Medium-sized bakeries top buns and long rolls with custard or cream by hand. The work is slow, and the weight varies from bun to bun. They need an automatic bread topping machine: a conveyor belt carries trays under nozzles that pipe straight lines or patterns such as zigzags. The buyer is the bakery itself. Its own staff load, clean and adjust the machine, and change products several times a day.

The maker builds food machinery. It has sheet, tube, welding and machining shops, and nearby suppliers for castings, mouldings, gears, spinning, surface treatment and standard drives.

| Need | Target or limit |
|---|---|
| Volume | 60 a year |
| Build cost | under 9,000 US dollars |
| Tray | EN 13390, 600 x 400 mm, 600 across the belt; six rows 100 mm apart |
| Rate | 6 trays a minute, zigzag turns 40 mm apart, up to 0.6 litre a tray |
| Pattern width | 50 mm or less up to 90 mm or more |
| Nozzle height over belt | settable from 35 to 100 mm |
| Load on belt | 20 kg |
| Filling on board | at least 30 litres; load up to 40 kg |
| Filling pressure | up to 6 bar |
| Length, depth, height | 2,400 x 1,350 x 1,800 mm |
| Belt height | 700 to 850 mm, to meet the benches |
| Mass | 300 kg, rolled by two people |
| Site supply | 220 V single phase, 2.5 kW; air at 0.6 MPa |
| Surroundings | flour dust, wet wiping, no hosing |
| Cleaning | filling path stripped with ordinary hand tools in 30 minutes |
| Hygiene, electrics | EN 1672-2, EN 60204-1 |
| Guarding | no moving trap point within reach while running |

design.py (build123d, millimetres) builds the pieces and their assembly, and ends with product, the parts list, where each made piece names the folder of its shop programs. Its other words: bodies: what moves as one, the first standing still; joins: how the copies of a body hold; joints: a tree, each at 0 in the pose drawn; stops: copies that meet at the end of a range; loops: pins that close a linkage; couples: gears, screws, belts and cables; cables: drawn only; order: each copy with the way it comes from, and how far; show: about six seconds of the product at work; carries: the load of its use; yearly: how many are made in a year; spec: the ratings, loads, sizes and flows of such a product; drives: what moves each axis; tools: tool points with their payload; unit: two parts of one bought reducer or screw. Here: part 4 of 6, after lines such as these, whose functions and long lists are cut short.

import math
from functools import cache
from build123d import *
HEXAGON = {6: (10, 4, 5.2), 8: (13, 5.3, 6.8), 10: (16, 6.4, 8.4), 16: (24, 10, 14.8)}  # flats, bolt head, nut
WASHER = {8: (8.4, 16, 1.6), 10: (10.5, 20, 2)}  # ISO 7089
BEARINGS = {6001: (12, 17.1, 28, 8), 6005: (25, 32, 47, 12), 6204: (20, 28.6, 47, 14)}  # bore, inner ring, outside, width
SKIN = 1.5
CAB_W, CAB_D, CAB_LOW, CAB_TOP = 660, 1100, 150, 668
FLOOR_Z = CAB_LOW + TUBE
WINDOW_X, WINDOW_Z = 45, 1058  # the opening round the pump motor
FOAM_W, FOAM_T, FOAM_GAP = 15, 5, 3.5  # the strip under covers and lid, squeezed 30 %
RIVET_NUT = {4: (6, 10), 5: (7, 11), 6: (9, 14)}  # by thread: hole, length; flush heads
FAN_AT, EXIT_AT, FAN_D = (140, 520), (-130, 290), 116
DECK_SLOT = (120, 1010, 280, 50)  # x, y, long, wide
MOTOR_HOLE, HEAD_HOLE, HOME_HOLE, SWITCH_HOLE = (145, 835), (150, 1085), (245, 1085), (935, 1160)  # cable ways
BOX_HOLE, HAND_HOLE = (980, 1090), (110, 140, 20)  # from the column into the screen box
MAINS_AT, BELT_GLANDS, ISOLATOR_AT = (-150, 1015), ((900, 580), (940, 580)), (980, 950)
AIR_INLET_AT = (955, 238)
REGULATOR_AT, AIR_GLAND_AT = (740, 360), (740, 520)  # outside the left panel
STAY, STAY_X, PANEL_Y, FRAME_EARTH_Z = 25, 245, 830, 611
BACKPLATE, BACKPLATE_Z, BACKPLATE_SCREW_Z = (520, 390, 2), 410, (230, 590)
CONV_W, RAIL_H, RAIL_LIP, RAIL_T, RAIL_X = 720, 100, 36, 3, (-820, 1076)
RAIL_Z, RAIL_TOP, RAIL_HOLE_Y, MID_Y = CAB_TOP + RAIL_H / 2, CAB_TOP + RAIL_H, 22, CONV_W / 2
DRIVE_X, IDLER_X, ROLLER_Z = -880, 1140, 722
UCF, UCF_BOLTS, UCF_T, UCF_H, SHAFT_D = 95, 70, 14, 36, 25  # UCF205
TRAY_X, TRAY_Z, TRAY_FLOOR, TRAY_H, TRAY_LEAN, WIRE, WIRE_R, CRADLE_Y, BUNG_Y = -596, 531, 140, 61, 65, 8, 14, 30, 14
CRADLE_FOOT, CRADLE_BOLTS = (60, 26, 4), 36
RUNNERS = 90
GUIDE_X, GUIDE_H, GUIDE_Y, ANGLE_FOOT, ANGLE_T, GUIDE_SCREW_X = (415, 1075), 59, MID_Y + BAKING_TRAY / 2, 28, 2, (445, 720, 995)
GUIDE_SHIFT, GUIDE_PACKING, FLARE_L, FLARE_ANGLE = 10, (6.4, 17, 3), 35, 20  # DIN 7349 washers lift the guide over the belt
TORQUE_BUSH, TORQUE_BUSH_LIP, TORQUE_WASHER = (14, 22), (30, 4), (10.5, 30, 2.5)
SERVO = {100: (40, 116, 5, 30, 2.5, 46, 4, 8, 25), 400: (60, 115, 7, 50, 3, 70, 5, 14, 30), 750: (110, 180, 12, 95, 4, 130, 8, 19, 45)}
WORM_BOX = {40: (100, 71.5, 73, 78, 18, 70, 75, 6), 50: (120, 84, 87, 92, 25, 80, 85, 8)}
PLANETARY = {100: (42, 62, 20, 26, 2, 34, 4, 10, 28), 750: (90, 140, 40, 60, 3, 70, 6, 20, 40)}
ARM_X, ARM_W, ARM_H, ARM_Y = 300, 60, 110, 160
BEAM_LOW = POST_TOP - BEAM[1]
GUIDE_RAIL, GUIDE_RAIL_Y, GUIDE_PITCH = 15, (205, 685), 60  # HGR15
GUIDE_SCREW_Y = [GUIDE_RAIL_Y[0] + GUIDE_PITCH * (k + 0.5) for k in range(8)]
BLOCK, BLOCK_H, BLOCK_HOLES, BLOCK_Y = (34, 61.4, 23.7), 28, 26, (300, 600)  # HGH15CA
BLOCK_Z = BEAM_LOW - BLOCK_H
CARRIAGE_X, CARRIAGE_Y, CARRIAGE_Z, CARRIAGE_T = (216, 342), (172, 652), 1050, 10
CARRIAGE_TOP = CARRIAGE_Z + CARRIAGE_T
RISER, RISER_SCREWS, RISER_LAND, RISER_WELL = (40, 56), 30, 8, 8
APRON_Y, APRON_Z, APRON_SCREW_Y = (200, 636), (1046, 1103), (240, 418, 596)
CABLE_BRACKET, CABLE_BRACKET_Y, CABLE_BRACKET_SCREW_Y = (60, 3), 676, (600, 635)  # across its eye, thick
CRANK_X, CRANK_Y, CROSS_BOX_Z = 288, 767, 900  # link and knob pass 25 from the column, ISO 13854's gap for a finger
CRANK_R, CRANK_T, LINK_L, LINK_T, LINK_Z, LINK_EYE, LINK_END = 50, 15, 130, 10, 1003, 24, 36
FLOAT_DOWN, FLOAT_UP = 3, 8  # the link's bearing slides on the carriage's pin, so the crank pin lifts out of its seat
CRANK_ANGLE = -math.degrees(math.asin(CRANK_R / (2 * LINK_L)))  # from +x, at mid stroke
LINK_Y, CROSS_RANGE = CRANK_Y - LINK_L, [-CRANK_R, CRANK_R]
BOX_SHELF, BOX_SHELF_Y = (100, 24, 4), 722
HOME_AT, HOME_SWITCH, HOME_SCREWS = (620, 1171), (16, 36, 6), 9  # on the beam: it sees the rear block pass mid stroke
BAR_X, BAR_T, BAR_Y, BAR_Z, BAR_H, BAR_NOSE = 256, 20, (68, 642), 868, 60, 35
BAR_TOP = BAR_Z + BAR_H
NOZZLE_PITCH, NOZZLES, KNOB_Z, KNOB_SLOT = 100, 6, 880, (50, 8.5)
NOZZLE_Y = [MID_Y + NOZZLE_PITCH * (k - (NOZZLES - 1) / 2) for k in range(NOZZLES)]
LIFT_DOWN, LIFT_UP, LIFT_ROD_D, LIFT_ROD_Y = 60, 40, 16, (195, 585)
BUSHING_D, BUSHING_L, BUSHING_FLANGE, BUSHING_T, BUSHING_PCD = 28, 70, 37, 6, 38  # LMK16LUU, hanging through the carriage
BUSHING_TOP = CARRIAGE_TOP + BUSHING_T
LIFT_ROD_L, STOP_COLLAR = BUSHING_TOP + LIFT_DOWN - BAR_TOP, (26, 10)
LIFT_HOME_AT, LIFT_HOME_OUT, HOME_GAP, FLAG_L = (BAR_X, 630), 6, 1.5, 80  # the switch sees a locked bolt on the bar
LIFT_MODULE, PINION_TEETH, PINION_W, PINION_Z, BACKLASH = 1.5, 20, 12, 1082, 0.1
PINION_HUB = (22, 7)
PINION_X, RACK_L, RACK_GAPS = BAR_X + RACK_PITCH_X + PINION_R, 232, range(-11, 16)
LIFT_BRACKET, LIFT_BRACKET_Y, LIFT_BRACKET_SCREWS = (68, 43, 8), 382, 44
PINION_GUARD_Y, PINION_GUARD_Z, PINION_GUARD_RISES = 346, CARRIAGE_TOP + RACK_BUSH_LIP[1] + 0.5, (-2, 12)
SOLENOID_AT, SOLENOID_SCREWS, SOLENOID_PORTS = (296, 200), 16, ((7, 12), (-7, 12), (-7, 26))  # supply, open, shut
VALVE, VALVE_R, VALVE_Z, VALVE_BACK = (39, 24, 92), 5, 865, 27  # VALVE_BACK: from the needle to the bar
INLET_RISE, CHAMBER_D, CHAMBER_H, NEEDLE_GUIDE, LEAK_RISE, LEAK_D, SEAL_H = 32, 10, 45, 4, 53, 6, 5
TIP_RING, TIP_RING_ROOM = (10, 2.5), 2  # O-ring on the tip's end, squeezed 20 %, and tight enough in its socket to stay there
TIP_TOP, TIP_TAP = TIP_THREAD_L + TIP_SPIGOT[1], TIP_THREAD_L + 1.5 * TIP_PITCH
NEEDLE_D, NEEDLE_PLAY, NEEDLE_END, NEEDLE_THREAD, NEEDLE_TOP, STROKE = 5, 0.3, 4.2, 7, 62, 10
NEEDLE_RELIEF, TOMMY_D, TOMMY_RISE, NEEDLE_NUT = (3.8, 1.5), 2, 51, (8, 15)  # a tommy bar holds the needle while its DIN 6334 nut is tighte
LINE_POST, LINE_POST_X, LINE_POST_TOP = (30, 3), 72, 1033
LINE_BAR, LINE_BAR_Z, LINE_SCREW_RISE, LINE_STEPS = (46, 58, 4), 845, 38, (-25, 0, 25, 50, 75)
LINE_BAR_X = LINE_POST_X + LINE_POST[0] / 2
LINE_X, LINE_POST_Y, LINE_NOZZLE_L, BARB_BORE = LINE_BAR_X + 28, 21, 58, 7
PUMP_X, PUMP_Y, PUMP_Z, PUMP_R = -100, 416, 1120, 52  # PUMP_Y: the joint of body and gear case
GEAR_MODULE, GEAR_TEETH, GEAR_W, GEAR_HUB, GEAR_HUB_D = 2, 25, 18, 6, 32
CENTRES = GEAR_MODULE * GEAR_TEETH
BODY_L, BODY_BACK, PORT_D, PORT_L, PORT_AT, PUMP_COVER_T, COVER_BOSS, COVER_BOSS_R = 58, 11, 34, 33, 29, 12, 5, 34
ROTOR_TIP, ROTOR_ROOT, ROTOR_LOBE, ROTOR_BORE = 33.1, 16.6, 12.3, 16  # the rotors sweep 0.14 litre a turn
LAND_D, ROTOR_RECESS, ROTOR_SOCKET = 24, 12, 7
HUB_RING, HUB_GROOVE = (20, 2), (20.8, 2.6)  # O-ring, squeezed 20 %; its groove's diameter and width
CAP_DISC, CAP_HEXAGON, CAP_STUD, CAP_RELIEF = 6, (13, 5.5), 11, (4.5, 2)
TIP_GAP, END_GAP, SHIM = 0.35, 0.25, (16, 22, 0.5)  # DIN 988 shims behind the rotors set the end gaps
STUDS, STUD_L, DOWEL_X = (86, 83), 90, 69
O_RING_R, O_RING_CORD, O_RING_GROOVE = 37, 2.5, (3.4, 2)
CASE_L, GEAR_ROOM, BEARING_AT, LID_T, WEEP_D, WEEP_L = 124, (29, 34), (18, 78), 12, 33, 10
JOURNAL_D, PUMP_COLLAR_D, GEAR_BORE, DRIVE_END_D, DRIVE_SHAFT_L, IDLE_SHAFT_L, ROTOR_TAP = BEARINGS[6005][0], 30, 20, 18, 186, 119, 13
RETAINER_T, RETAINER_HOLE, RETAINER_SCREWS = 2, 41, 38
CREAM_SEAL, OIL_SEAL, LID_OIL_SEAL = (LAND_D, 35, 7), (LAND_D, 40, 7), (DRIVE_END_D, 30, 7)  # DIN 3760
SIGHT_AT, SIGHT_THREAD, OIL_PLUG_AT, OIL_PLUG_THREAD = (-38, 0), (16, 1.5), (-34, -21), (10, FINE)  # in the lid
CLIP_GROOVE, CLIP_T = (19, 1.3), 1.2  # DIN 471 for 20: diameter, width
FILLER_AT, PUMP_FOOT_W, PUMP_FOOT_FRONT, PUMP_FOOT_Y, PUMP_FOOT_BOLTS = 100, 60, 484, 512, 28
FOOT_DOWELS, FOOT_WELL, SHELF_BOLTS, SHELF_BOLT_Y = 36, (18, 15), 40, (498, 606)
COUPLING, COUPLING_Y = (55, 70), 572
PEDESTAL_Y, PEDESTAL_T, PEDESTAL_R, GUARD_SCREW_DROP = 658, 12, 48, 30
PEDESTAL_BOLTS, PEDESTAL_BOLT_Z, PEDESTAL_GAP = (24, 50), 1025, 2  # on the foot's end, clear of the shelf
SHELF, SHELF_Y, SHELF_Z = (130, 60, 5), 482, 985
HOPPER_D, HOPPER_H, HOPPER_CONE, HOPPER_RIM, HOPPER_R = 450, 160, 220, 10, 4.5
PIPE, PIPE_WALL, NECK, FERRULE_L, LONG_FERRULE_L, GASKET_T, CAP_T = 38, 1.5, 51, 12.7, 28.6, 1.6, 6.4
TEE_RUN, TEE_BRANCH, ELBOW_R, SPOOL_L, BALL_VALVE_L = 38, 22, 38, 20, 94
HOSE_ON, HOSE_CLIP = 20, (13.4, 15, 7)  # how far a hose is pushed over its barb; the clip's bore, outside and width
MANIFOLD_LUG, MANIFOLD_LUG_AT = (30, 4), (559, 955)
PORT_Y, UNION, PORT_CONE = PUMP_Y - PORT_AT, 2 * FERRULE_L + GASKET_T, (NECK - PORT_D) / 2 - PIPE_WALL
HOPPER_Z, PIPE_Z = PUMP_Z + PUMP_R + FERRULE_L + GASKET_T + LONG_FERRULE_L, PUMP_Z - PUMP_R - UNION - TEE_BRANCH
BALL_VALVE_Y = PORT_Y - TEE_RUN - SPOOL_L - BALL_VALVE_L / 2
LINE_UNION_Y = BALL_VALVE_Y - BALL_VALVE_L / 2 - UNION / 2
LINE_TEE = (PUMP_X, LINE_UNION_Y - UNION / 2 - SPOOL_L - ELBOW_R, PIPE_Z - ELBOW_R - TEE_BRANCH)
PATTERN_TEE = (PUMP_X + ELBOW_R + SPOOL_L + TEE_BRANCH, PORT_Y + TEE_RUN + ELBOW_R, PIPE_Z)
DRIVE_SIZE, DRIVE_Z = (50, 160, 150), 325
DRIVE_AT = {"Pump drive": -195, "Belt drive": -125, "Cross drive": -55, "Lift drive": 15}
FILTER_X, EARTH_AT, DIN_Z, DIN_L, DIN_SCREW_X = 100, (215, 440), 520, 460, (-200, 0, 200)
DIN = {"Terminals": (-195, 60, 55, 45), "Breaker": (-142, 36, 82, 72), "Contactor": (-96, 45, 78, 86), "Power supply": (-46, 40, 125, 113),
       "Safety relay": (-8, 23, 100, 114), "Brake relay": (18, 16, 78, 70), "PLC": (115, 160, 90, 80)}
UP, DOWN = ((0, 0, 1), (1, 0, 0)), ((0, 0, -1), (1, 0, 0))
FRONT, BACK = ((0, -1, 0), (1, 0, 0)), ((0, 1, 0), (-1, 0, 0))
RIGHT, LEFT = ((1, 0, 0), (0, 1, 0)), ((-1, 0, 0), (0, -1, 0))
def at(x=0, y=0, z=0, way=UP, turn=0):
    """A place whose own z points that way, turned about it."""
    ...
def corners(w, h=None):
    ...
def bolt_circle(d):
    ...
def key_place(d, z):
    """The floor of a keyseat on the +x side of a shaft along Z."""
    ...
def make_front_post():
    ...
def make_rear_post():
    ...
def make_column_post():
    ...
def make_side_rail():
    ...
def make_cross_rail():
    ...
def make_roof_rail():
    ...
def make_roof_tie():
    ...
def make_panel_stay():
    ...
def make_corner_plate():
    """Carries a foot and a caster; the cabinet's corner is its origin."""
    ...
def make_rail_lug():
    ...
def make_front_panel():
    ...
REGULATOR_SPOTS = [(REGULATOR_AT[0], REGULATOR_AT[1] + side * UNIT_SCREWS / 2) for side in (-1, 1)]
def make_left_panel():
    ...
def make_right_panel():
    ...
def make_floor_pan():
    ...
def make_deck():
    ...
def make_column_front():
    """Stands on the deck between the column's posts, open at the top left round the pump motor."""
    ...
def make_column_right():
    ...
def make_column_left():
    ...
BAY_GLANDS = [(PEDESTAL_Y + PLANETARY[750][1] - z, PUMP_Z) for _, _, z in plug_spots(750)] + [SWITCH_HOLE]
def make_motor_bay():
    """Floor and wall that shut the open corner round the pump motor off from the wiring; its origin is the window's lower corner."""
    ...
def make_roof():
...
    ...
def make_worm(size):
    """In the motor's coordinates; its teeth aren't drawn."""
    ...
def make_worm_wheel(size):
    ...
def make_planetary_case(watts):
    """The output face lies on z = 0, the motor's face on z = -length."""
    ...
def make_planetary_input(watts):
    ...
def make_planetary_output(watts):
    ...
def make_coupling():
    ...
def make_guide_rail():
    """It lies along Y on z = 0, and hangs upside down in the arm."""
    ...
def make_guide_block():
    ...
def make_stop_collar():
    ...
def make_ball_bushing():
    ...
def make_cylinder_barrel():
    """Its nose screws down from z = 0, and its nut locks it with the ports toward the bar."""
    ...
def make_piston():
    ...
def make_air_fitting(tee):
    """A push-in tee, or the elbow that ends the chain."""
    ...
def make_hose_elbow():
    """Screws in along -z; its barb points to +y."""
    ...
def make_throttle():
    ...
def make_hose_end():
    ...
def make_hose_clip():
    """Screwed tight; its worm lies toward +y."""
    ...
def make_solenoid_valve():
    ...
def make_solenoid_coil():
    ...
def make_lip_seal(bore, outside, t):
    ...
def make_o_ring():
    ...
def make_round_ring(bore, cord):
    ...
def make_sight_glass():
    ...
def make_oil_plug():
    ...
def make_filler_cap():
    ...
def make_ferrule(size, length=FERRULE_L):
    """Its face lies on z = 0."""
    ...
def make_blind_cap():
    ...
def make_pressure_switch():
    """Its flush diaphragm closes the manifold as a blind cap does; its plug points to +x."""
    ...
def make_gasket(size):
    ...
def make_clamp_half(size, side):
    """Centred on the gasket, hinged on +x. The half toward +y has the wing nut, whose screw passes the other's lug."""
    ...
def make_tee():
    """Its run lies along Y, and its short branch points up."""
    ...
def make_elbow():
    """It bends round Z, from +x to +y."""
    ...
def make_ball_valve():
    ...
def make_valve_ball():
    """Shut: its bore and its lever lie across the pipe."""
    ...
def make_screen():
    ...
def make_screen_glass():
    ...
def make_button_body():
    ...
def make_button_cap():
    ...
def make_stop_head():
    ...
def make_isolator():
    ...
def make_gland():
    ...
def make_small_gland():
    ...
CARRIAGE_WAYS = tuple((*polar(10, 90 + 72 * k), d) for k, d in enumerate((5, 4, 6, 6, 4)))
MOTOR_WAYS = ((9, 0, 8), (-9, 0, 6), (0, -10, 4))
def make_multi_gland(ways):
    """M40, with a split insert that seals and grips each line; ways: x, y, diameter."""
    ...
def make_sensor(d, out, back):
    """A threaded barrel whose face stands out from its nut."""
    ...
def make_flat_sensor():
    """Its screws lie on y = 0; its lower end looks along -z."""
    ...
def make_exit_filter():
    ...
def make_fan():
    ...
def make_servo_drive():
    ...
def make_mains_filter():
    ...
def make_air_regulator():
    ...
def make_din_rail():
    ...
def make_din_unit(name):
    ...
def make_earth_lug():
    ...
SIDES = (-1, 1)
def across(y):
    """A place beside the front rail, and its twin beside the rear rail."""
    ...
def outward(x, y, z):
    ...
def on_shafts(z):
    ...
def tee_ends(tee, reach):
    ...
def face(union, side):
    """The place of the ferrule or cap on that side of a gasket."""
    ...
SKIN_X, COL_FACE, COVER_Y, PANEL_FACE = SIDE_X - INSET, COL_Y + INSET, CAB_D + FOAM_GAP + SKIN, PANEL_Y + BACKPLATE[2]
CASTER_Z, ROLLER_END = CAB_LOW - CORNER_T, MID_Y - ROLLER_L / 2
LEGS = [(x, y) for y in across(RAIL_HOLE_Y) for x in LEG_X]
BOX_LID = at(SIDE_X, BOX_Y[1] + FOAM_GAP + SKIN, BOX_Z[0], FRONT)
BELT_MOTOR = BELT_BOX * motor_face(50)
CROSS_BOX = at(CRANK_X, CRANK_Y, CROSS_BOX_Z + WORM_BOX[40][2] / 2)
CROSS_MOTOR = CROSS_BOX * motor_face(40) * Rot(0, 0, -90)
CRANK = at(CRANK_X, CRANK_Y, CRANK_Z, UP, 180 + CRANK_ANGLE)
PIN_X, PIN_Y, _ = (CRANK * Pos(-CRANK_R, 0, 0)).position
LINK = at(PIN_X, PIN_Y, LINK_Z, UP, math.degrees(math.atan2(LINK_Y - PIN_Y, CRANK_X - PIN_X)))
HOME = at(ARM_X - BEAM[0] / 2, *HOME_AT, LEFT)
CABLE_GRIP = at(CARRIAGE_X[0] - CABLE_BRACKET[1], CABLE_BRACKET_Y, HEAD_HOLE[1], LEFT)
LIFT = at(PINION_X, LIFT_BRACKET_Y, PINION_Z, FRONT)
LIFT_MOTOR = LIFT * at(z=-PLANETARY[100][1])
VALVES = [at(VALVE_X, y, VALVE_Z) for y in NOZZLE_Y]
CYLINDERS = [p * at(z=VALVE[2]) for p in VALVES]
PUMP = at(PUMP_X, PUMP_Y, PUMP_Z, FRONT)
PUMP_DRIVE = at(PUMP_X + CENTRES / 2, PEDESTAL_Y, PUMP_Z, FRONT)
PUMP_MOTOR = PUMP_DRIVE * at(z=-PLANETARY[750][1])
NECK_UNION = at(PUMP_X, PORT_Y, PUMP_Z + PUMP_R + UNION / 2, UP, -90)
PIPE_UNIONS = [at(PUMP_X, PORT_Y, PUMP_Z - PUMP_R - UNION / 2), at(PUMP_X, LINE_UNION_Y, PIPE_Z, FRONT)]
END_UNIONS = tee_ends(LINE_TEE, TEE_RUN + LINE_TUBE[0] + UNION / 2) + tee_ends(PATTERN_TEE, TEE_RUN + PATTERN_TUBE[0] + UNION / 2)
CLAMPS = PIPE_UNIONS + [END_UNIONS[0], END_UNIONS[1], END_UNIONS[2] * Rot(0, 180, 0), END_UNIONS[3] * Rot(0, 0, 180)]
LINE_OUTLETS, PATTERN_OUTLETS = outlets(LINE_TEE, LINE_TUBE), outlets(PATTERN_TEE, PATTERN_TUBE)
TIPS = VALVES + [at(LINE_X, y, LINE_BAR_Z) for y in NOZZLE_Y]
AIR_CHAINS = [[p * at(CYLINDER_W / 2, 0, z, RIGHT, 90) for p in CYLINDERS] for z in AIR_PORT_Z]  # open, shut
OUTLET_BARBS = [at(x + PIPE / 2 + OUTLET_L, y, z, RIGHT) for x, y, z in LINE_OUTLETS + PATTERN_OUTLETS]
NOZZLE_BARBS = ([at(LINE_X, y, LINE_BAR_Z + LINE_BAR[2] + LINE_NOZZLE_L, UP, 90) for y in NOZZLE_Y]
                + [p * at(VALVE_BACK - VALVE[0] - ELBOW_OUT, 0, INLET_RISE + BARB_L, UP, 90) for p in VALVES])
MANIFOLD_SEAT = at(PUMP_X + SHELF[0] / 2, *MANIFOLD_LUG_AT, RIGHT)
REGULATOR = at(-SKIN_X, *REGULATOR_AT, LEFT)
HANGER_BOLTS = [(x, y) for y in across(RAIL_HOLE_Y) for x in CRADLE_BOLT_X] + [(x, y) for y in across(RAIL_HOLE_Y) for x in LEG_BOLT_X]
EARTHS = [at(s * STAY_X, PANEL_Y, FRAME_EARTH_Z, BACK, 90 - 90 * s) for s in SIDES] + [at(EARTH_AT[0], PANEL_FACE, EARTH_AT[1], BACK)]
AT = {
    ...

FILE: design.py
    "Tray runner": [at(TRAY_X + s * RUNNERS / 2, CRADLE_Y + WIRE / 2, TRAY_Z - WIRE / 2, BACK) for s in SIDES],
    "Hanger bolt": [at(x, y, CAB_TOP - CRADLE_FOOT[2], DOWN) for x, y in HANGER_BOLTS],
    "Leg": [at(x, y, CAB_LOW) for x, y in LEGS],
    "Leg head": [at(x, y, CAB_TOP - CRADLE_FOOT[2]) for x, y in LEGS],
    "Leg base": [at(x, y, CASTER_Z) for x, y in LEGS],
    "Crumb tray": [at(TRAY_X, SKIN, TRAY_Z)],
    "Tray end": [at(TRAY_X, y, TRAY_Z, FRONT) for y in (SKIN, CONV_W)],
    "Bung": [at(TRAY_X, SKIN + BUNG_Y, TRAY_Z)],
    # fixed row
    "Line post": [at(LINE_POST_X, y, RAIL_TOP) for y in across(LINE_POST_Y)],
    "Post cap": [at(LINE_POST_X, y, LINE_POST_TOP - ANGLE_T) for y in across(LINE_POST_Y)],
    "Line bar": [at(LINE_BAR_X, MID_Y, LINE_BAR_Z)],
    "Line screw": [at(LINE_BAR_X + LINE_BAR[2], y, LINE_BAR_Z + LINE_SCREW_RISE, RIGHT) for y in across(LINE_POST_Y)],
    "Line nozzle": [at(LINE_X, y, LINE_BAR_Z + LINE_BAR[2]) for y in NOZZLE_Y],
    # crank and carriage
    "Cross gearbox": [CROSS_BOX],
    "Cross worm": [CROSS_MOTOR],
    "Cross worm wheel": [CROSS_BOX * at(turn=180 + CRANK_ANGLE)],
    "Cross motor": [CROSS_MOTOR],
    "Cross motor rotor": [CROSS_MOTOR],
    "Servo screw": [p * at(x, y, -SERVO[400][2], DOWN) for p in (BELT_MOTOR, CROSS_MOTOR) for x, y in bolt_circle(SERVO[400][5])],
    "Gearbox screw": [at(CRANK_X + x, CRANK_Y + y, CROSS_BOX_Z - BOX_SHELF[2], DOWN) for x, y in bolt_circle(WORM_BOX[40][6])],
    "Crank shaft": [CRANK],
    "Gearbox key": [CRANK * key_place(CRANK_SHAFT_D, BOX_KEY_Z)],
    "End washer": [CROSS_BOX * at(z=-WORM_BOX[40][3] / 2, way=DOWN)],
    "End screw": [CROSS_BOX * at(z=-WORM_BOX[40][3] / 2 - 3, way=DOWN)],
    "Crank": [CRANK],
    "Crank pin": [CRANK * at(-CRANK_R, 0, CRANK_T)],
    "Crank knob": [at(PIN_X, PIN_Y, LINK_Z + BEARINGS[6001][3])],
    "Link": [LINK * at(z=LINK_T, way=DOWN)],
    "Link bearing outer": [LINK, LINK * at(LINK_L)],
    "Link bearing inner": [LINK, LINK * at(LINK_L)],
    "Carriage pin": [at(CRANK_X, LINK_Y, CARRIAGE_Z, DOWN)],
    "Pin washer": [at(CRANK_X, LINK_Y, LINK_Z - FLOAT_DOWN, DOWN)],
    "Pin screw": [at(CRANK_X, LINK_Y, LINK_Z - FLOAT_DOWN - WASHER[8][2], DOWN)],
    "Guide rail": [at(ARM_X, sum(GUIDE_RAIL_Y) / 2, BEAM_LOW, DOWN)],
    "Guide block": [at(ARM_X, y, BEAM_LOW, DOWN) for y in BLOCK_Y],
    "Guide rail screw": [at(ARM_X, y, BEAM_LOW - GUIDE_RAIL + 5.3, DOWN) for y in GUIDE_SCREW_Y],
    "Riser": [at(ARM_X, y, CARRIAGE_TOP) for y in BLOCK_Y],

    "Block screw": [at(ARM_X + u, y + v, BLOCK_Z - RISER_LAND, DOWN) for y in BLOCK_Y for u, v in corners(BLOCK_HOLES)],
    "Carriage plate": [at(ARM_X, MID_Y, CARRIAGE_Z)],
    "Riser screw": [at(x, y, CARRIAGE_Z, DOWN) for x, y in RISER_SPOTS],
    "Apron": [at(CARRIAGE_X[1], APRON_Y[0], APRON_Z[0], RIGHT)],
    "Apron screw": [at(CARRIAGE_X[1] + SKIN, y, CARRIAGE_Z + CARRIAGE_T / 2, RIGHT) for y in APRON_SCREW_Y],
    "Cross home switch": [HOME],
    "Home switch screw": [HOME * at(s * HOME_SCREWS / 2, 0, HOME_SWITCH[2]) for s in SIDES],
    "Cable bracket": [at(CARRIAGE_X[0] - CABLE_BRACKET[1], CABLE_BRACKET_Y, HEAD_HOLE[1], RIGHT)],
    "Cable bracket screw": [at(CARRIAGE_X[0] - CABLE_BRACKET[1], y, CARRIAGE_Z + CARRIAGE_T / 2, LEFT) for y in CABLE_BRACKET_SCREW_Y],
    "Solenoid valve": [at(*SOLENOID_AT, CARRIAGE_TOP)],
    "Solenoid coil": [at(*SOLENOID_AT, CARRIAGE_TOP)],
    "Solenoid screw": [at(x, y, CARRIAGE_TOP + 34) for x, y in SOLENOID_SPOTS],
    # lift and needle valves
    "Lift bracket": [LIFT],
    "Bracket screw": [at(x, y, CARRIAGE_Z, DOWN) for x, y in LIFT_BRACKET_SPOTS],
    "Lift reducer": [LIFT],
    "Lift reducer sun": [LIFT],
    "Lift reducer carrier": [LIFT],
    "Lift motor": [LIFT_MOTOR],
    "Lift motor rotor": [LIFT_MOTOR],
    "Lift reducer screw": [LIFT * at(x, y, LIFT_BRACKET[2]) for x, y in bolt_circle(PLANETARY[100][5])],
    "Lift motor screw": [LIFT_MOTOR * at(x, y, -SERVO[100][2], DOWN) for x, y in bolt_circle(SERVO[100][5])],
    "Pinion": [LIFT * at(z=LIFT_BRACKET_Y - MID_Y - PINION_W / 2)],
    "Pinion screw": [LIFT * at(0, PLANETARY[100][7] / 2 + 6, LIFT_BRACKET_Y - MID_Y - (PINION_W + PINION_HUB[1]) / 2, BACK)],
    "Pinion guard": [at(PINION_X - LIFT_BRACKET[0] / 2 - SKIN, PINION_GUARD_Y, PINION_GUARD_Z)],
    "Pinion guard screw": [LIFT * at(-LIFT_BRACKET[0] / 2 - SKIN, rise, LIFT_BRACKET[2] / 2, LEFT) for rise in PINION_GUARD_RISES],
    "Rack": [at(BAR_X, MID_Y, BAR_TOP)],
    "Rack bush": [at(BAR_X, MID_Y, CARRIAGE_TOP, DOWN)],
    "Rack bolt": [at(BAR_X, MID_Y, BAR_Z, DOWN)],
    "Ball bushing": [at(BAR_X, y, BUSHING_TOP, DOWN) for y in LIFT_ROD_Y],
    "Bushing screw": [at(x, y, BUSHING_TOP) for x, y in BUSHING_SPOTS],
    "Lift rod": [at(BAR_X, y, BAR_TOP) for y in LIFT_ROD_Y],
    "Rod stud": [at(BAR_X, y, BAR_TOP + 12) for y in LIFT_ROD_Y],
    "Stop collar": [at(BAR_X, y, BUSHING_TOP - BUSHING_L - LIFT_UP, DOWN) for y in LIFT_ROD_Y],
    "Buffer": [at(BAR_X, y, BAR_TOP + LIFT_ROD_L) for y in LIFT_ROD_Y],
    "Buffer screw": [at(BAR_X, y, BAR_TOP + LIFT_ROD_L + 4) for y in LIFT_ROD_Y],
    "Lift home switch": [at(*LIFT_HOME_AT, CARRIAGE_Z, DOWN)],
    "Home flag": [at(*LIFT_HOME_AT, CARRIAGE_Z - LIFT_HOME_OUT - HOME_GAP - LIFT_UP - HEXAGON[8][1])],
    "Flag nut": [at(*LIFT_HOME_AT, BAR_TOP)],
    "Nozzle bar": [at(BAR_X - BAR_T / 2, MID_Y, BAR_Z, RIGHT)],
    "Valve body": VALVES,
    "Valve knob": [at(BAR_X + BAR_T / 2, y, KNOB_Z, RIGHT) for y in NOZZLE_Y],
    "Tip": TIPS,
    "Tip ring": [p * at(z=TIP_TOP + TIP_RING_ROOM / 2) for p in TIPS],
    "Needle": VALVES,
    "Needle nut": [p * at(z=NEEDLE_TOP - NEEDLE_NUT[1] / 2) for p in VALVES],
    "Needle seal": [p * at(z=CHAMBER_H - SEAL_H) for p in VALVES],
    "Cylinder": CYLINDERS,
    "Piston": CYLINDERS,
    "Air elbow": [chain[0] for chain in AIR_CHAINS],
    "Air tee": [p for chain in AIR_CHAINS for p in chain[1:]],
    "Hose elbow": [p * at(VALVE_BACK - VALVE[0], 0, INLET_RISE, LEFT) for p in VALVES],
    # pump
    "Pump body": [PUMP],
    "Pump cover": [PUMP * at(z=BODY_L)],
    "Cover seal": [PUMP * at(z=BODY_L + O_RING_GROOVE[1] / 2)],
    "Pump stud": [PUMP * at(x, y, STUD_L - 12) for x, y in corners(*STUDS)],
    "Dome nut": [PUMP * at(x, y, BODY_L + PUMP_COVER_T) for x, y in corners(*STUDS)],
    "Pump dowel": [PUMP * at(x, y, -10) for x, y in DOWELS] + [at(PUMP_X + s * FOOT_DOWELS / 2, PUMP_FOOT_Y, PUMP_Z - PUMP_R - 10) for s in SIDES]
    + [at(PUMP_X + x, PEDESTAL_Y - PEDESTAL_T - 10, PEDESTAL_BOLT_Z + z, BACK) for x, z in PEDESTAL_DOWELS],
    "Rotor shim": on_shafts(SHIM_Z),
    "Rotor": on_shafts(ROTOR_Z),
    "Rotor key": [p * key_place(ROTOR_BORE, ROTOR_KEY_Z) for p in on_shafts(0)],
    "Rotor cap": on_shafts(CAP_Z),
    "Hub ring": on_shafts(LAND_RING_Z) + on_shafts(CAP_Z + CAP_DISC / 2),
    "Drive shaft": on_shafts(0)[:1],
    "Idle shaft": on_shafts(0)[1:],
    "Cream seal": [p * at(way=DOWN) for p in on_shafts(CREAM_SEAL[2])],
    "Front oil seal": on_shafts(-WEEP_L - OIL_SEAL[2]),
    "Pump bearing outer": [p for z in BEARING_AT for p in on_shafts(-z - BEARINGS[6005][3])],
    "Pump bearing inner": [p for z in BEARING_AT for p in on_shafts(-z - BEARINGS[6005][3])],
    "Timing gear": on_shafts(GEAR_Z - GEAR_HUB - GEAR_W),
    "Hub key": [p * key_place(GEAR_BORE, GEAR_KEY_Z) for p in on_shafts(0)] + [CRANK * key_place(CRANK_SHAFT_D, CRANK_KEY_Z)],
    "Circlip": on_shafts(CLIP_Z - CLIP_T) + outward(IDLER_X, ROLLER_END, ROLLER_Z),
    "Gear case": [PUMP * at(z=-CASE_L)],
    "Bearing retainer": [PUMP * at(z=GEAR_Z - RETAINER_T)],
    "Retainer screw": [PUMP * at(0, s * RETAINER_SCREWS / 2, GEAR_Z - RETAINER_T, DOWN) for s in SIDES],
    "Gear lid": [PUMP * at(z=-CASE_L - LID_T)],
    "Lid seal": [PUMP * at(z=-CASE_L - O_RING_GROOVE[1] / 2)],
    "Oil seal": [PUMP * at(CENTRES / 2, 0, -CASE_L, DOWN)],
    "Sight glass": [PUMP * at(*SIGHT_AT, -CASE_L - LID_T, DOWN)],
    "Oil plug": [PUMP * at(*OIL_PLUG_AT, -CASE_L - LID_T, DOWN)],
    "Lid screw": [PUMP * at(x, y, -CASE_L - LID_T, DOWN) for x, y in corners(*STUDS)],
    "Filler cap": [at(PUMP_X, PUMP_Y + FILLER_AT, PUMP_Z + PUMP_R)],
    "Pump foot": [at(PUMP_X, PUMP_FOOT_Y, SHELF_Z)],
    "Foot bolt": [at(PUMP_X, PUMP_FOOT_Y + s * PUMP_FOOT_BOLTS / 2, SHELF_Z + FOOT_WELL[1], DOWN) for s in SIDES],
    "Shelf bolt": [at(PUMP_X + x, y, SHELF_Z - SHELF[2], DOWN) for x, y in SHELF_SPOTS],
    "Coupling": [at(PUMP_X + CENTRES / 2, COUPLING_Y + COUPLING[1], PUMP_Z, FRONT)],
    "Coupling key": [on_shafts(0)[0] * key_place(DRIVE_END_D, COUPLING_KEY_Z)],
    "Pedestal": [PUMP_DRIVE],
    "Pedestal screw": [at(PUMP_X + x, PEDESTAL_Y, PEDESTAL_BOLT_Z + z, BACK) for x, z in corners(*PEDESTAL_BOLTS)],
    "Pump reducer": [PUMP_DRIVE],
    "Pump reducer sun": [PUMP_DRIVE],
    "Pump reducer carrier": [PUMP_DRIVE],
    "Pump motor": [PUMP_MOTOR],
    "Pump motor rotor": [PUMP_MOTOR],
    "Pump reducer screw": [PUMP_DRIVE * at(x, y, PEDESTAL_T) for x, y in bolt_circle(PLANETARY[750][5])],
    "Pump motor screw": [PUMP_MOTOR * at(x, y, -SERVO[750][2], DOWN) for x, y in bolt_circle(SERVO[750][5])],
    "Coupling guard": [PUMP_DRIVE],
    "Guard screw": [PUMP_DRIVE * at(s * (PEDESTAL_R + SKIN), -GUARD_SCREW_DROP - 10, PEDESTAL_T / 2, way) for s, way in zip(SIDES, (LEFT, RIGHT))],
    # hopper and pipes
    "Hopper": [at(PUMP_X, PORT_Y, HOPPER_Z)],
    "Hopper lid": [at(PUMP_X, PORT_Y, HOPPER_Z + HOPPER_CONE + HOPPER_H)],
    "Neck ferrule": [face(NECK_UNION, -1)],
    "Hopper ferrule": [face(NECK_UNION, 1)],
    "Neck gasket": [NECK_UNION * at(z=-GASKET_T / 2)],
    "Neck clamp": [NECK_UNION],
    "Neck clamp jaw": [NECK_UNION],
    "Ferrule": [face(p, s) for p in PIPE_UNIONS for s in SIDES] + [face(p, -1) for p in END_UNIONS],
    "Gasket": [p * at(z=-GASKET_T / 2) for p in PIPE_UNIONS + END_UNIONS],
    "Blind cap": [face(p, 1) for p in END_UNIONS[:-1]],
    "Pressure switch": [face(END_UNIONS[-1], 1)],
    "Clamp": CLAMPS,
    "Clamp jaw": CLAMPS,
    "Tee": [at(PUMP_X, PORT_Y, PIPE_Z), at(*LINE_TEE), at(*PATTERN_TEE) * Rot(0, -90, 0)],
    "Elbow": [at(PUMP_X + ELBOW_R, PORT_Y + TEE_RUN, PIPE_Z, UP, 90), at(PUMP_X, LINE_TEE[1] + ELBOW_R, PIPE_Z - ELBOW_R, LEFT)],
    "Spool": [at(PUMP_X, PORT_Y - TEE_RUN, PIPE_Z, FRONT), at(PUMP_X, LINE_UNION_Y - UNION / 2, PIPE_Z, FRONT), at(PUMP_X + ELBOW_R, *PATTERN_TEE[1:], RIGHT)],
    "Line valve": [at(PUMP_X, BALL_VALVE_Y, PIPE_Z)],
    "Valve ball": [at(PUMP_X, BALL_VALVE_Y, PIPE_Z)],
    "Line manifold": tee_ends(LINE_TEE, TEE_RUN),
    "Pattern manifold": tee_ends(PATTERN_TEE, TEE_RUN),
    "Throttle": [at(x + PIPE / 2, y, z, RIGHT) for x, y, z in LINE_OUTLETS + PATTERN_OUTLETS],
    "Hose end": [p * at(z=-HOSE_ON) for p in OUTLET_BARBS + NOZZLE_BARBS],
    "Hose clip": [p * at(z=2 - HOSE_ON) for p in OUTLET_BARBS + NOZZLE_BARBS],
    "Manifold lug": [MANIFOLD_SEAT],
    "Manifold knob": [MANIFOLD_SEAT * at(z=MANIFOLD_LUG[1])],
    # electrics and air
    "Backplate": [at(0, PANEL_FACE, BACKPLATE_Z, FRONT)],
    "Backplate screw": [at(s * STAY_X, PANEL_FACE, z, BACK) for s in SIDES for z in BACKPLATE_SCREW_Z],
    "Pump drive": [at(DRIVE_AT["Pump drive"], PANEL_FACE, DRIVE_Z, BACK)],
    "Belt drive": [at(DRIVE_AT["Belt drive"], PANEL_FACE, DRIVE_Z, BACK)],
    "Cross drive": [at(DRIVE_AT["Cross drive"], PANEL_FACE, DRIVE_Z, BACK)],
    "Lift drive": [at(DRIVE_AT["Lift drive"], PANEL_FACE, DRIVE_Z, BACK)],
    "Mains filter": [at(FILTER_X, PANEL_FACE, DRIVE_Z, BACK)],
    "Air regulator": [REGULATOR],
    "Small rivet nut": [at(x, PANEL_FACE, z, FRONT) for x, z in UNIT_SPOTS + DIN_SPOTS] + [at(-SKIN_X, y, z, RIGHT) for y, z in REGULATOR_SPOTS]
    + [BOX_LID * at(x, y, SKIN + FOAM_GAP) for x, y in BOX_SCREW_SPOTS],
    "Unit screw": [at(x, PANEL_FACE + 2, z, BACK) for x, z in UNIT_SPOTS] + [at(x, PANEL_FACE + 1, z, BACK) for x, z in DIN_SPOTS]
    + [at(-SKIN_X - 2, y, z, LEFT) for y, z in REGULATOR_SPOTS],
    "DIN rail": [at(0, PANEL_FACE, DIN_Z, BACK)],
    "Terminals": [at(DIN["Terminals"][0], PANEL_FACE, DIN_Z, BACK)],
    "Breaker": [at(DIN["Breaker"][0], PANEL_FACE, DIN_Z, BACK)],
    "Contactor": [at(DIN["Contactor"][0], PANEL_FACE, DIN_Z, BACK)],
    "Power supply": [at(DIN["Power supply"][0], PANEL_FACE, DIN_Z, BACK)],
    "Safety relay": [at(DIN["Safety relay"][0], PANEL_FACE, DIN_Z, BACK)],
    "Brake relay": [at(DIN["Brake relay"][0], PANEL_FACE, DIN_Z, BACK)],
    "PLC": [at(DIN["PLC"][0], PANEL_FACE, DIN_Z, BACK)],
    "Earth lug": EARTHS,
    "Earth washer": [p * at(z=1) for p in EARTHS],
    "Earth screw": [p * at(z=1.6) for p in EARTHS],
    "Isolator": [at(-SKIN_X, *ISOLATOR_AT, LEFT)],
    "Fan": [at(FAN_AT[0], COVER_Y, FAN_AT[1], BACK)],
    "Exit filter": [at(EXIT_AT[0], COVER_Y, EXIT_AT[1], BACK)],
    "Gland": [at(*MAINS_AT, FLOOR_Z)] + [at(-SKIN_X, y, z, LEFT) for y, z in BELT_GLANDS] + [at(WINDOW_X, y, z, LEFT) for y, z in BAY_GLANDS],
    "Small gland": [at(HOME_HOLE[0], COL_FACE, HOME_HOLE[1], FRONT)],
    "Five-way gland": [at(HEAD_HOLE[0], COL_FACE, HEAD_HOLE[1], FRONT), CABLE_GRIP],
    "Three-way gland": [at(MOTOR_HOLE[0], COL_FACE, MOTOR_HOLE[1], FRONT), at(-SKIN_X, *AIR_GLAND_AT, LEFT)],
    "Box grommet": [at(SKIN_X - SKIN, *BOX_HOLE, LEFT)],
    "Deck grommet": [at(*DECK_SLOT[:2], CAB_TOP)],
    "Air inlet": [at(SKIN_X, *AIR_INLET_AT, RIGHT)],
}

if __name__ == "__main__":
    assembly = Compound(children=[
        *[place * make_front_post() for place in AT["Front post"]],  # Front post
        *[place * make_rear_post() for place in AT["Rear post"]],  # Rear post
        *[place * make_column_post() for place in AT["Column post"]],  # Column post
        *[place * make_side_rail() for place in AT["Side rail"]],  # Side rail
        *[place * make_cross_rail() for place in AT["Cross rail"]],  # Cross rail
        *[place * make_roof_rail() for place in AT["Roof rail"]],  # Roof rail
        *[place * make_roof_tie() for place in AT["Roof tie"]],  # Roof tie
        *[place * make_panel_stay() for place in AT["Panel stay"]],  # Panel stay
        *[place * make_corner_plate() for place in AT["Corner plate"]],  # Corner plate
        *[place * make_rail_lug() for place in AT["Rail lug"]],  # Rail lug
        *[place * make_front_panel() for place in AT["Front panel"]],  # Front panel
        *[place * make_left_panel() for place in AT["Left panel"]],  # Left panel
        *[place * make_right_panel() for place in AT["Right panel"]],  # Right panel
        *[place * make_floor_pan() for place in AT["Floor pan"]],  # Floor pan
        *[place * make_deck() for place in AT["Deck"]],  # Deck
        *[place * make_column_front() for place in AT["Column front"]],  # Column front
        *[place * make_column_right() for place in AT["Column right"]],  # Column right
        *[place * make_column_left() for place in AT["Column left"]],  # Column left
        *[place * make_motor_bay() for place in AT["Motor bay"]],  # Motor bay
        *[place * make_roof() for place in AT["Roof"]],  # Roof
        *[place * make_rear_cover() for place in AT["Rear cover"]],  # Rear cover
        *[place * make_column_cover() for place in AT["Column cover"]],  # Column cover
        *[place * make_rear_foam() for place in AT["Rear foam"]],  # Rear foam
        *[place * make_column_foam() for place in AT["Column foam"]],  # Column foam
        *[place * make_ring(5, *RIVET_NUT[5]) for place in AT["Rivet nut"]],  # Rivet nut
        *[place * make_ring(6, *RIVET_NUT[6]) for place in AT["Large rivet nut"]],  # Large rivet nut
        *[place * make_button_screw(5, 12) for place in AT["Cover screw"]],  # Cover screw
        *[place * make_pump_shelf() for place in AT["Pump shelf"]],  # Pump shelf
        *[place * make_gearbox_shelf() for place in AT["Gearbox shelf"]],  # Gearbox shelf
        *[place * make_shelf_plate() for place in AT["Shelf plate"]],  # Shelf plate
        *[place * make_foot() for place in AT["Foot"]],  # Foot
        *[place * make_foot_pad() for place in AT["Foot pad"]],  # Foot pad
        *[place * make_nut(16) for place in AT["Foot nut"]],  # Foot nut
        *[place * make_caster_plate() for place in AT["Caster plate"]],  # Caster plate
        *[place * make_caster_fork() for place in AT["Caster fork"]],  # Caster fork
        *[place * make_caster_wheel() for place in AT["Caster wheel"]],  # Caster wheel
        *[place * make_hex_bolt(8, 12) for place in AT["Caster bolt"]],  # Caster bolt
        *[place * make_arm_beam() for place in AT["Arm beam"]],  # Arm beam
        *[place * make_arm_cheek() for place in AT["Arm cheek"]],  # Arm cheek
        *[place * make_window_cheek() for place in AT["Window cheek"]],  # Window cheek
        *[place * make_arm_hood() for place in AT["Arm hood"]],  # Arm hood
        *[place * make_arm_pane() for place in AT["Arm pane"]],  # Arm pane
        *[place * make_button_screw(5, 8) for place in AT["Hood screw"]],  # Hood screw
        *[place * make_box_shell() for place in AT["Box shell"]],  # Box shell
        *[place * make_box_end() for place in AT["Box end"]],  # Box end
        *[place * make_box_frame() for place in AT["Box frame"]],  # Box frame
        *[place * make_box_lid() for place in AT["Box lid"]],  # Box lid
        *[place * make_box_foam() for place in AT["Box foam"]],  # Box foam
        *[place * make_button_screw(4, 12) for place in AT["Box screw"]],  # Box screw
        *[place * make_box_back() for place in AT["Box back"]],  # Box back
        *[place * make_screen() for place in AT["Screen"]],  # Screen
        *[place * make_screen_glass() for place in AT["Screen glass"]],  # Screen glass
        *[place * make_button_body() for place in AT["Button"]],  # Button
        *[place * make_button_cap() for place in AT["Button cap"]],  # Button cap
        *[place * make_button_body() for place in AT["Stop button"]],  # Stop button
        *[place * make_stop_head() for place in AT["Stop head"]],  # Stop head
        *[place * make_front_rail() for place in AT["Front rail"]],  # Front rail
        *[place * make_rear_rail() for place in AT["Rear rail"]],  # Rear rail
        *[place * make_cross_member() for place in AT["Cross member"]],  # Cross member
        *[place * make_slider_bed() for place in AT["Slider bed"]],  # Slider bed
        *[place * make_hex_bolt(6, 16) for place in AT["Lug bolt"]],  # Lug bolt
        *[place * make_drive_plate() for place in AT["Drive plate"]],  # Drive plate
        *[place * make_idler_plate() for place in AT["Idler plate"]],  # Idler plate
        *[place * make_button_screw(10, 12) for place in AT["Rail bolt"]],  # Rail bolt
        *[place * make_roller_tube() for place in AT["Roller tube"]],  # Roller tube
        *[place * make_drive_hub() for place in AT["Drive hub"]],  # Drive hub
        *[place * make_idler_hub() for place in AT["Idler hub"]],  # Idler hub
        *[place * make_roller_shaft() for place in AT["Roller shaft"]],  # Roller shaft
        *[place * make_key(SHAFT_D, BELT_KEY_L) for place in AT["Roller key"]],  # Roller key
        *[place * make_flange_housing() for place in AT["Flange housing"]],  # Flange housing
        *[place * make_bearing_insert() for place in AT["Bearing insert"]],  # Bearing insert
        *[place * make_set_screw(6, 6) for place in AT["Insert screw"]],  # Insert screw
        *[place * make_ring(*WASHER[10]) for place in AT["Flange washer"]],  # Flange washer
        *[place * make_hex_bolt(10, 25) for place in AT["Flange bolt"]],  # Flange bolt
        *[place * make_idler_axle() for place in AT["Idler axle"]],  # Idler axle
        *[place * make_outer_ring(6204) for place in AT["Idler bearing outer"]],  # Idler bearing outer
        *[place * make_inner_ring(6204) for place in AT["Idler bearing inner"]],  # Idler bearing inner
        *[place * make_takeup_frame() for place in AT["Take-up frame"]],  # Take-up frame
        *[place * make_flat_screw(5, 25) for place in AT["Frame screw"]],  # Frame screw
        *[place * make_cap_screw(8, 80) for place in AT["Take-up screw"]],  # Take-up screw
        *[place * make_nut(8) for place in AT["Take-up nut"]],  # Take-up nut
        *[place * make_belt() for place in AT["Belt"]],  # Belt
        *[place * make_worm_case(50) for place in AT["Belt gearbox"]],  # Belt gearbox
        *[place * make_worm(50) for place in AT["Belt worm"]],  # Belt worm
        *[place * make_worm_wheel(50) for place in AT["Belt worm wheel"]],  # Belt worm wheel
        *[place * make_servo_case(400) for place in AT["Belt motor"]],  # Belt motor
        *[place * make_servo_rotor(400) for place in AT["Belt motor rotor"]],  # Belt motor rotor
        *[place * make_torque_arm() for place in AT["Torque arm"]],  # Torque arm
        *[place * make_button_screw(8, 16) for place in AT["Torque screw"]],  # Torque screw
        *[place * make_torque_spacer() for place in AT["Torque spacer"]],  # Torque spacer
        *[place * make_torque_bush() for place in AT["Torque bush"]],  # Torque bush
        *[place * make_ring(*TORQUE_WASHER) for place in AT["Torque washer"]],  # Torque washer
        *[place * make_cap_screw(10, 80) for place in AT["Torque bolt"]],  # Torque bolt
        *[place * make_ring(*GUIDE_PACKING) for place in AT["Guide packing"]],  # Guide packing
        *[place * make_tray_guide() for place in AT["Tray guide"]],  # Tray guide
        *[place * make_eye_bracket() for place in AT["Eye bracket"]],  # Eye bracket
        *[place * make_button_screw(6, 12) for place in AT["Guide screw"]],  # Guide screw
        *[place * make_sensor(12, 5, 45) for place in AT["Photocell"]],  # Photocell
        *[place * make_return_plate() for place in AT["Return plate"]],  # Return plate
        *[place * make_rod_lug() for place in AT["Rod lug"]],  # Rod lug
        *[place * make_return_tube() for place in AT["Return tube"]],  # Return tube
        *[place * make_return_bush() for place in AT["Return bush"]],  # Return bush
        *[place * make_return_axle() for place in AT["Return axle"]],  # Return axle
        *[place * make_axle_collar() for place in AT["Axle collar"]],  # Axle collar
        *[place * make_set_screw(8, 10) for place in AT["Collar screw"]],  # Collar screw
        *[place * make_stud(8, 150) for place in AT["Tracking rod"]],  # Tracking rod
        *[place * make_nut(8) for place in AT["Tracking nut"]],  # Tracking nut
        *[place * make_scraper_holder() for place in AT["Scraper holder"]],  # Scraper holder
        *[place * make_nip_guard() for place in AT["Nip guard"]],  # Nip guard
        *[place * make_scraper_blade() for place in AT["Scraper blade"]],  # Scraper blade
        *[place * make_ring(5.3, 15, 1) for place in AT["Blade washer"]],  # Blade washer
        *[place * make_button_screw(5, 12) for place in AT["Blade screw"]],  # Blade screw
        *[place * make_tray_cradle() for place in AT["Tray cradle"]],  # Tray cradle
        *[place * make_cradle_foot() for place in AT["Cradle foot"]],  # Cradle foot
        *[place * make_tray_runner() for place in AT["Tray runner"]],  # Tray runner
        *[place * make_hex_bolt(6, 16) for place in AT["Hanger bolt"]],  # Hanger bolt
        *[place * make_leg() for place in AT["Leg"]],  # Leg
        *[place * make_leg_head() for place in AT["Leg head"]],  # Leg head
        *[place * make_leg_base() for place in AT["Leg base"]],  # Leg base
        *[place * make_crumb_tray() for place in AT["Crumb tray"]],  # Crumb tray
        *[place * make_tray_end() for place in AT["Tray end"]],  # Tray end
        *[place * make_bung() for place in AT["Bung"]],  # Bung
        *[place * make_line_post() for place in AT["Line post"]],  # Line post
        *[place * make_post_cap() for place in AT["Post cap"]],  # Post cap
        *[place * make_line_bar() for place in AT["Line bar"]],  # Line bar
        *[place * make_cap_screw(6, 12) for place in AT["Line screw"]],  # Line screw
        *[place * make_line_nozzle() for place in AT["Line nozzle"]],  # Line nozzle
        *[place * make_worm_case(40) for place in AT["Cross gearbox"]],  # Cross gearbox
        *[place * make_worm(40) for place in AT["Cross worm"]],  # Cross worm
        *[place * make_worm_wheel(40) for place in AT["Cross worm wheel"]],  # Cross worm wheel
        *[place * make_servo_case(400) for place in AT["Cross motor"]],  # Cross motor
        *[place * make_servo_rotor(400) for place in AT["Cross motor rotor"]],  # Cross motor rotor
        *[place * make_cap_screw(5, 16) for place in AT["Servo screw"]],  # Servo screw
        *[place * make_cap_screw(6, 16) for place in AT["Gearbox screw"]],  # Gearbox screw
        *[place * make_crank_shaft() for place in AT["Crank shaft"]],  # Crank shaft
        *[place * make_key(CRANK_SHAFT_D, BOX_KEY_L) for place in AT["Gearbox key"]],  # Gearbox key
        *[place * make_ring(9, 28, 3) for place in AT["End washer"]],  # End washer
        *[place * make_cap_screw(8, 16) for place in AT["End screw"]],  # End screw
        *[place * make_crank() for place in AT["Crank"]],  # Crank
        *[place * make_crank_pin() for place in AT["Crank pin"]],  # Crank pin

        *[place * make_star_knob(8, 35, 34, 22) for place in AT["Crank knob"]],  # Crank knob
        *[place * make_link() for place in AT["Link"]],  # Link
        *[place * make_outer_ring(6001) for place in AT["Link bearing outer"]],  # Link bearing outer
        *[place * make_inner_ring(6001) for place in AT["Link bearing inner"]],  # Link bearing inner
        *[place * make_carriage_pin() for place in AT["Carriage pin"]],  # Carriage pin
        *[place * make_ring(*WASHER[8]) for place in AT["Pin washer"]],  # Pin washer
        *[place * make_cap_screw(8, 65) for place in AT["Pin screw"]],  # Pin screw
        *[place * make_guide_rail() for place in AT["Guide rail"]],  # Guide rail
        *[place * make_guide_block() for place in AT["Guide block"]],  # Guide block
        *[place * make_cap_screw(4, 16) for place in AT["Guide rail screw"]],  # Guide rail screw
        *[place * make_riser() for place in AT["Riser"]],  # Riser
        *[place * make_cap_screw(4, 12) for place in AT["Block screw"]],  # Block screw
        *[place * make_carriage_plate() for place in AT["Carriage plate"]],  # Carriage plate
        *[place * make_cap_screw(6, 20) for place in AT["Riser screw"]],  # Riser screw
        *[place * make_apron() for place in AT["Apron"]],  # Apron
        *[place * make_button_screw(4, 8) for place in AT["Apron screw"]],  # Apron screw
        *[place * make_flat_sensor() for place in AT["Cross home switch"]],  # Cross home switch
        *[place * make_button_screw(3, 10) for place in AT["Home switch screw"]],  # Home switch screw
        *[place * make_cable_bracket() for place in AT["Cable bracket"]],  # Cable bracket
        *[place * make_button_screw(4, 12) for place in AT["Cable bracket screw"]],  # Cable bracket screw
        *[place * make_solenoid_valve() for place in AT["Solenoid valve"]],  # Solenoid valve
        *[place * make_solenoid_coil() for place in AT["Solenoid coil"]],  # Solenoid coil
        *[place * make_cap_screw(4, 40) for place in AT["Solenoid screw"]],  # Solenoid screw
        *[place * make_lift_bracket() for place in AT["Lift bracket"]],  # Lift bracket
        *[place * make_cap_screw(4, 20) for place in AT["Bracket screw"]],  # Bracket screw
        *[place * make_planetary_case(100) for place in AT["Lift reducer"]],  # Lift reducer
        *[place * make_planetary_input(100) for place in AT["Lift reducer sun"]],  # Lift reducer sun
        *[place * make_planetary_output(100) for place in AT["Lift reducer carrier"]],  # Lift reducer carrier
        *[place * make_servo_case(100) for place in AT["Lift motor"]],  # Lift motor
        *[place * make_servo_rotor(100) for place in AT["Lift motor rotor"]],  # Lift motor rotor
        *[place * make_cap_screw(4, 16) for place in AT["Lift reducer screw"]],  # Lift reducer screw
        *[place * make_cap_screw(4, 12) for place in AT["Lift motor screw"]],  # Lift motor screw
        *[place * make_pinion() for place in AT["Pinion"]],  # Pinion
        *[place * make_set_screw(4, 6) for place in AT["Pinion screw"]],  # Pinion screw
        *[place * make_pinion_guard() for place in AT["Pinion guard"]],  # Pinion guard
        *[place * make_button_screw(4, 8) for place in AT["Pinion guard screw"]],  # Pinion guard screw
        *[place * make_rack() for place in AT["Rack"]],  # Rack
        *[place * make_rack_bush() for place in AT["Rack bush"]],  # Rack bush
        *[place * make_cap_screw(8, 80) for place in AT["Rack bolt"]],  # Rack bolt
        *[place * make_ball_bushing() for place in AT["Ball bushing"]],  # Ball bushing
        *[place * make_cap_screw(4, 16) for place in AT["Bushing screw"]],  # Bushing screw
        *[place * make_lift_rod() for place in AT["Lift rod"]],  # Lift rod
        *[place * make_set_screw(8, 25) for place in AT["Rod stud"]],  # Rod stud
        *[place * make_stop_collar() for place in AT["Stop collar"]],  # Stop collar
        *[place * make_ring(8.4, 22, 4) for place in AT["Buffer"]],  # Buffer
        *[place * make_button_screw(8, 16) for place in AT["Buffer screw"]],  # Buffer screw
        *[place * make_sensor(8, LIFT_HOME_OUT, 40) for place in AT["Lift home switch"]],  # Lift home switch
        *[place * make_hex_bolt(8, FLAG_L) for place in AT["Home flag"]],  # Home flag
        *[place * make_nut(8) for place in AT["Flag nut"]],  # Flag nut
        *[place * make_nozzle_bar() for place in AT["Nozzle bar"]],  # Nozzle bar
        *[place * make_valve_body() for place in AT["Valve body"]],  # Valve body
        *[place * make_star_knob(6, 28, 30, 10) for place in AT["Valve knob"]],  # Valve knob
        *[place * make_tip() for place in AT["Tip"]],  # Tip
        *[place * make_round_ring(*TIP_RING) for place in AT["Tip ring"]],  # Tip ring
        *[place * make_needle() for place in AT["Needle"]],  # Needle
        *[place * make_needle_nut() for place in AT["Needle nut"]],  # Needle nut
        *[place * make_lip_seal(NEEDLE_D, CHAMBER_D, SEAL_H) for place in AT["Needle seal"]],  # Needle seal
        *[place * make_cylinder_barrel() for place in AT["Cylinder"]],  # Cylinder
        *[place * make_piston() for place in AT["Piston"]],  # Piston
        *[place * make_air_fitting(False) for place in AT["Air elbow"]],  # Air elbow
        *[place * make_air_fitting(True) for place in AT["Air tee"]],  # Air tee
        *[place * make_hose_elbow() for place in AT["Hose elbow"]],  # Hose elbow
        *[place * make_pump_body() for place in AT["Pump body"]],  # Pump body
        *[place * make_pump_cover() for place in AT["Pump cover"]],  # Pump cover
        *[place * make_o_ring() for place in AT["Cover seal"]],  # Cover seal
        *[place * make_stud(8, 90) for place in AT["Pump stud"]],  # Pump stud
        *[place * make_dome_nut() for place in AT["Dome nut"]],  # Dome nut
        *[place * make_dowel(6, 20) for place in AT["Pump dowel"]],  # Pump dowel
        *[place * make_ring(*SHIM) for place in AT["Rotor shim"]],  # Rotor shim
        *[place * make_rotor() for place in AT["Rotor"]],  # Rotor
        *[place * make_key(ROTOR_BORE, ROTOR_KEY_L) for place in AT["Rotor key"]],  # Rotor key
        *[place * make_rotor_cap() for place in AT["Rotor cap"]],  # Rotor cap
        *[place * make_round_ring((HUB_GROOVE[0] + LAND_D) / 2 - HUB_RING[1], HUB_RING[1]) for place in AT["Hub ring"]],  # Hub ring
        *[place * make_drive_shaft() for place in AT["Drive shaft"]],  # Drive shaft
        *[place * make_idle_shaft() for place in AT["Idle shaft"]],  # Idle shaft
        *[place * make_lip_seal(*CREAM_SEAL) for place in AT["Cream seal"]],  # Cream seal
        *[place * make_lip_seal(*OIL_SEAL) for place in AT["Front oil seal"]],  # Front oil seal
        *[place * make_outer_ring(6005) for place in AT["Pump bearing outer"]],  # Pump bearing outer
        *[place * make_inner_ring(6005) for place in AT["Pump bearing inner"]],  # Pump bearing inner
        *[place * make_timing_gear() for place in AT["Timing gear"]],  # Timing gear
        *[place * make_key(GEAR_BORE, GEAR_KEY_L) for place in AT["Hub key"]],  # Hub key
        *[place * make_circlip() for place in AT["Circlip"]],  # Circlip
        *[place * make_gear_case() for place in AT["Gear case"]],  # Gear case
        *[place * make_bearing_retainer() for place in AT["Bearing retainer"]],  # Bearing retainer
        *[place * make_button_screw(5, 10) for place in AT["Retainer screw"]],  # Retainer screw
        *[place * make_gear_lid() for place in AT["Gear lid"]],  # Gear lid
        *[place * make_o_ring() for place in AT["Lid seal"]],  # Lid seal
        *[place * make_lip_seal(*LID_OIL_SEAL) for place in AT["Oil seal"]],  # Oil seal
        *[place * make_sight_glass() for place in AT["Sight glass"]],  # Sight glass
        *[place * make_oil_plug() for place in AT["Oil plug"]],  # Oil plug
        *[place * make_cap_screw(6, 25) for place in AT["Lid screw"]],  # Lid screw
        *[place * make_filler_cap() for place in AT["Filler cap"]],  # Filler cap
        *[place * make_pump_foot() for place in AT["Pump foot"]],  # Pump foot
        *[place * make_cap_screw(10, 80) for place in AT["Foot bolt"]],  # Foot bolt
        *[place * make_cap_screw(8, 20) for place in AT["Shelf bolt"]],  # Shelf bolt
        *[place * make_coupling() for place in AT["Coupling"]],  # Coupling
        *[place * make_key(DRIVE_END_D, COUPLING_KEY_L) for place in AT["Coupling key"]],  # Coupling key
        *[place * make_pedestal() for place in AT["Pedestal"]],  # Pedestal
        *[place * make_cap_screw(8, 30) for place in AT["Pedestal screw"]],  # Pedestal screw
        *[place * make_planetary_case(750) for place in AT["Pump reducer"]],  # Pump reducer
        *[place * make_planetary_input(750) for place in AT["Pump reducer sun"]],  # Pump reducer sun
        *[place * make_planetary_output(750) for place in AT["Pump reducer carrier"]],  # Pump reducer carrier
        *[place * make_servo_case(750) for place in AT["Pump motor"]],  # Pump motor
        *[place * make_servo_rotor(750) for place in AT["Pump motor rotor"]],  # Pump motor rotor
        *[place * make_cap_screw(6, 25) for place in AT["Pump reducer screw"]],  # Pump reducer screw
        *[place * make_cap_screw(8, 25) for place in AT["Pump motor screw"]],  # Pump motor screw
        *[place * make_coupling_guard() for place in AT["Coupling guard"]],  # Coupling guard
        *[place * make_button_screw(5, 8) for place in AT["Guard screw"]],  # Guard screw
        *[place * make_hopper() for place in AT["Hopper"]],  # Hopper
        *[place * make_hopper_lid() for place in AT["Hopper lid"]],  # Hopper lid
        *[place * make_ferrule(NECK) for place in AT["Neck ferrule"]],  # Neck ferrule
        *[place * make_ferrule(NECK, LONG_FERRULE_L) for place in AT["Hopper ferrule"]],  # Hopper ferrule
        *[place * make_gasket(NECK) for place in AT["Neck gasket"]],  # Neck gasket
        *[place * make_clamp_half(NECK, 1) for place in AT["Neck clamp"]],  # Neck clamp
        *[place * make_clamp_half(NECK, -1) for place in AT["Neck clamp jaw"]],  # Neck clamp jaw
        *[place * make_ferrule(PIPE) for place in AT["Ferrule"]],  # Ferrule
        *[place * make_gasket(PIPE) for place in AT["Gasket"]],  # Gasket
        *[place * make_blind_cap() for place in AT["Blind cap"]],  # Blind cap
        *[place * make_pressure_switch() for place in AT["Pressure switch"]],  # Pressure switch
        *[place * make_clamp_half(PIPE, 1) for place in AT["Clamp"]],  # Clamp
        *[place * make_clamp_half(PIPE, -1) for place in AT["Clamp jaw"]],  # Clamp jaw
        *[place * make_tee() for place in AT["Tee"]],  # Tee
        *[place * make_elbow() for place in AT["Elbow"]],  # Elbow
        *[place * make_spool() for place in AT["Spool"]],  # Spool
        *[place * make_ball_valve() for place in AT["Line valve"]],  # Line valve
        *[place * make_valve_ball() for place in AT["Valve ball"]],  # Valve ball
        *[place * make_line_manifold() for place in AT["Line manifold"]],  # Line manifold
        *[place * make_pattern_manifold() for place in AT["Pattern manifold"]],  # Pattern manifold
        *[place * make_throttle() for place in AT["Throttle"]],  # Throttle
        *[place * make_hose_end() for place in AT["Hose end"]],  # Hose end
        *[place * make_hose_clip() for place in AT["Hose clip"]],  # Hose clip
        *[place * make_manifold_lug() for place in AT["Manifold lug"]],  # Manifold lug
        *[place * make_star_knob(6, 16, 30, 10) for place in AT["Manifold knob"]],  # Manifold knob
        *[place * make_backplate() for place in AT["Backplate"]],  # Backplate
        *[place * make_button_screw(5, 10) for place in AT["Backplate screw"]],  # Backplate screw
        *[place * make_servo_drive() for place in AT["Pump drive"]],  # Pump drive
        *[place * make_servo_drive() for place in AT["Belt drive"]],  # Belt drive
        *[place * make_servo_drive() for place in AT["Cross drive"]],  # Cross drive
        *[place * make_servo_drive() for place in AT["Lift drive"]],  # Lift drive
        *[place * make_mains_filter() for place in AT["Mains filter"]],  # Mains filter
        *[place * make_air_regulator() for place in AT["Air regulator"]],  # Air regulator
        *[place * make_ring(4, *RIVET_NUT[4]) for place in AT["Small rivet nut"]],  # Small rivet nut
        *[place * make_button_screw(4, 8) for place in AT["Unit screw"]],  # Unit screw
        *[place * make_din_rail() for place in AT["DIN rail"]],  # DIN rail
        *[place * make_din_unit("Terminals") for place in AT["Terminals"]],  # Terminals
        *[place * make_din_unit("Breaker") for place in AT["Breaker"]],  # Breaker
        *[place * make_din_unit("Contactor") for place in AT["Contactor"]],  # Contactor
        *[place * make_din_unit("Power supply") for place in AT["Power supply"]],  # Power supply
        *[place * make_din_unit("Safety relay") for place in AT["Safety relay"]],  # Safety relay
        *[place * make_din_unit("Brake relay") for place in AT["Brake relay"]],  # Brake relay
        *[place * make_din_unit("PLC") for place in AT["PLC"]],  # PLC
        *[place * make_earth_lug() for place in AT["Earth lug"]],  # Earth lug
        *[place * make_ring(5.3, 10, 0.6) for place in AT["Earth washer"]],  # Earth washer
        *[place * make_button_screw(5, 8) for place in AT["Earth screw"]],  # Earth screw
        *[place * make_isolator() for place in AT["Isolator"]],  # Isolator
        *[place * make_fan() for place in AT["Fan"]],  # Fan
        *[place * make_exit_filter() for place in AT["Exit filter"]],  # Exit filter
        *[place * make_gland() for place in AT["Gland"]],  # Gland
        *[place * make_small_gland() for place in AT["Small gland"]],  # Small gland
        *[place * make_multi_gland(CARRIAGE_WAYS) for place in AT["Five-way gland"]],  # Five-way gland
        *[place * make_multi_gland(MOTOR_WAYS) for place in AT["Three-way gland"]],  # Three-way gland
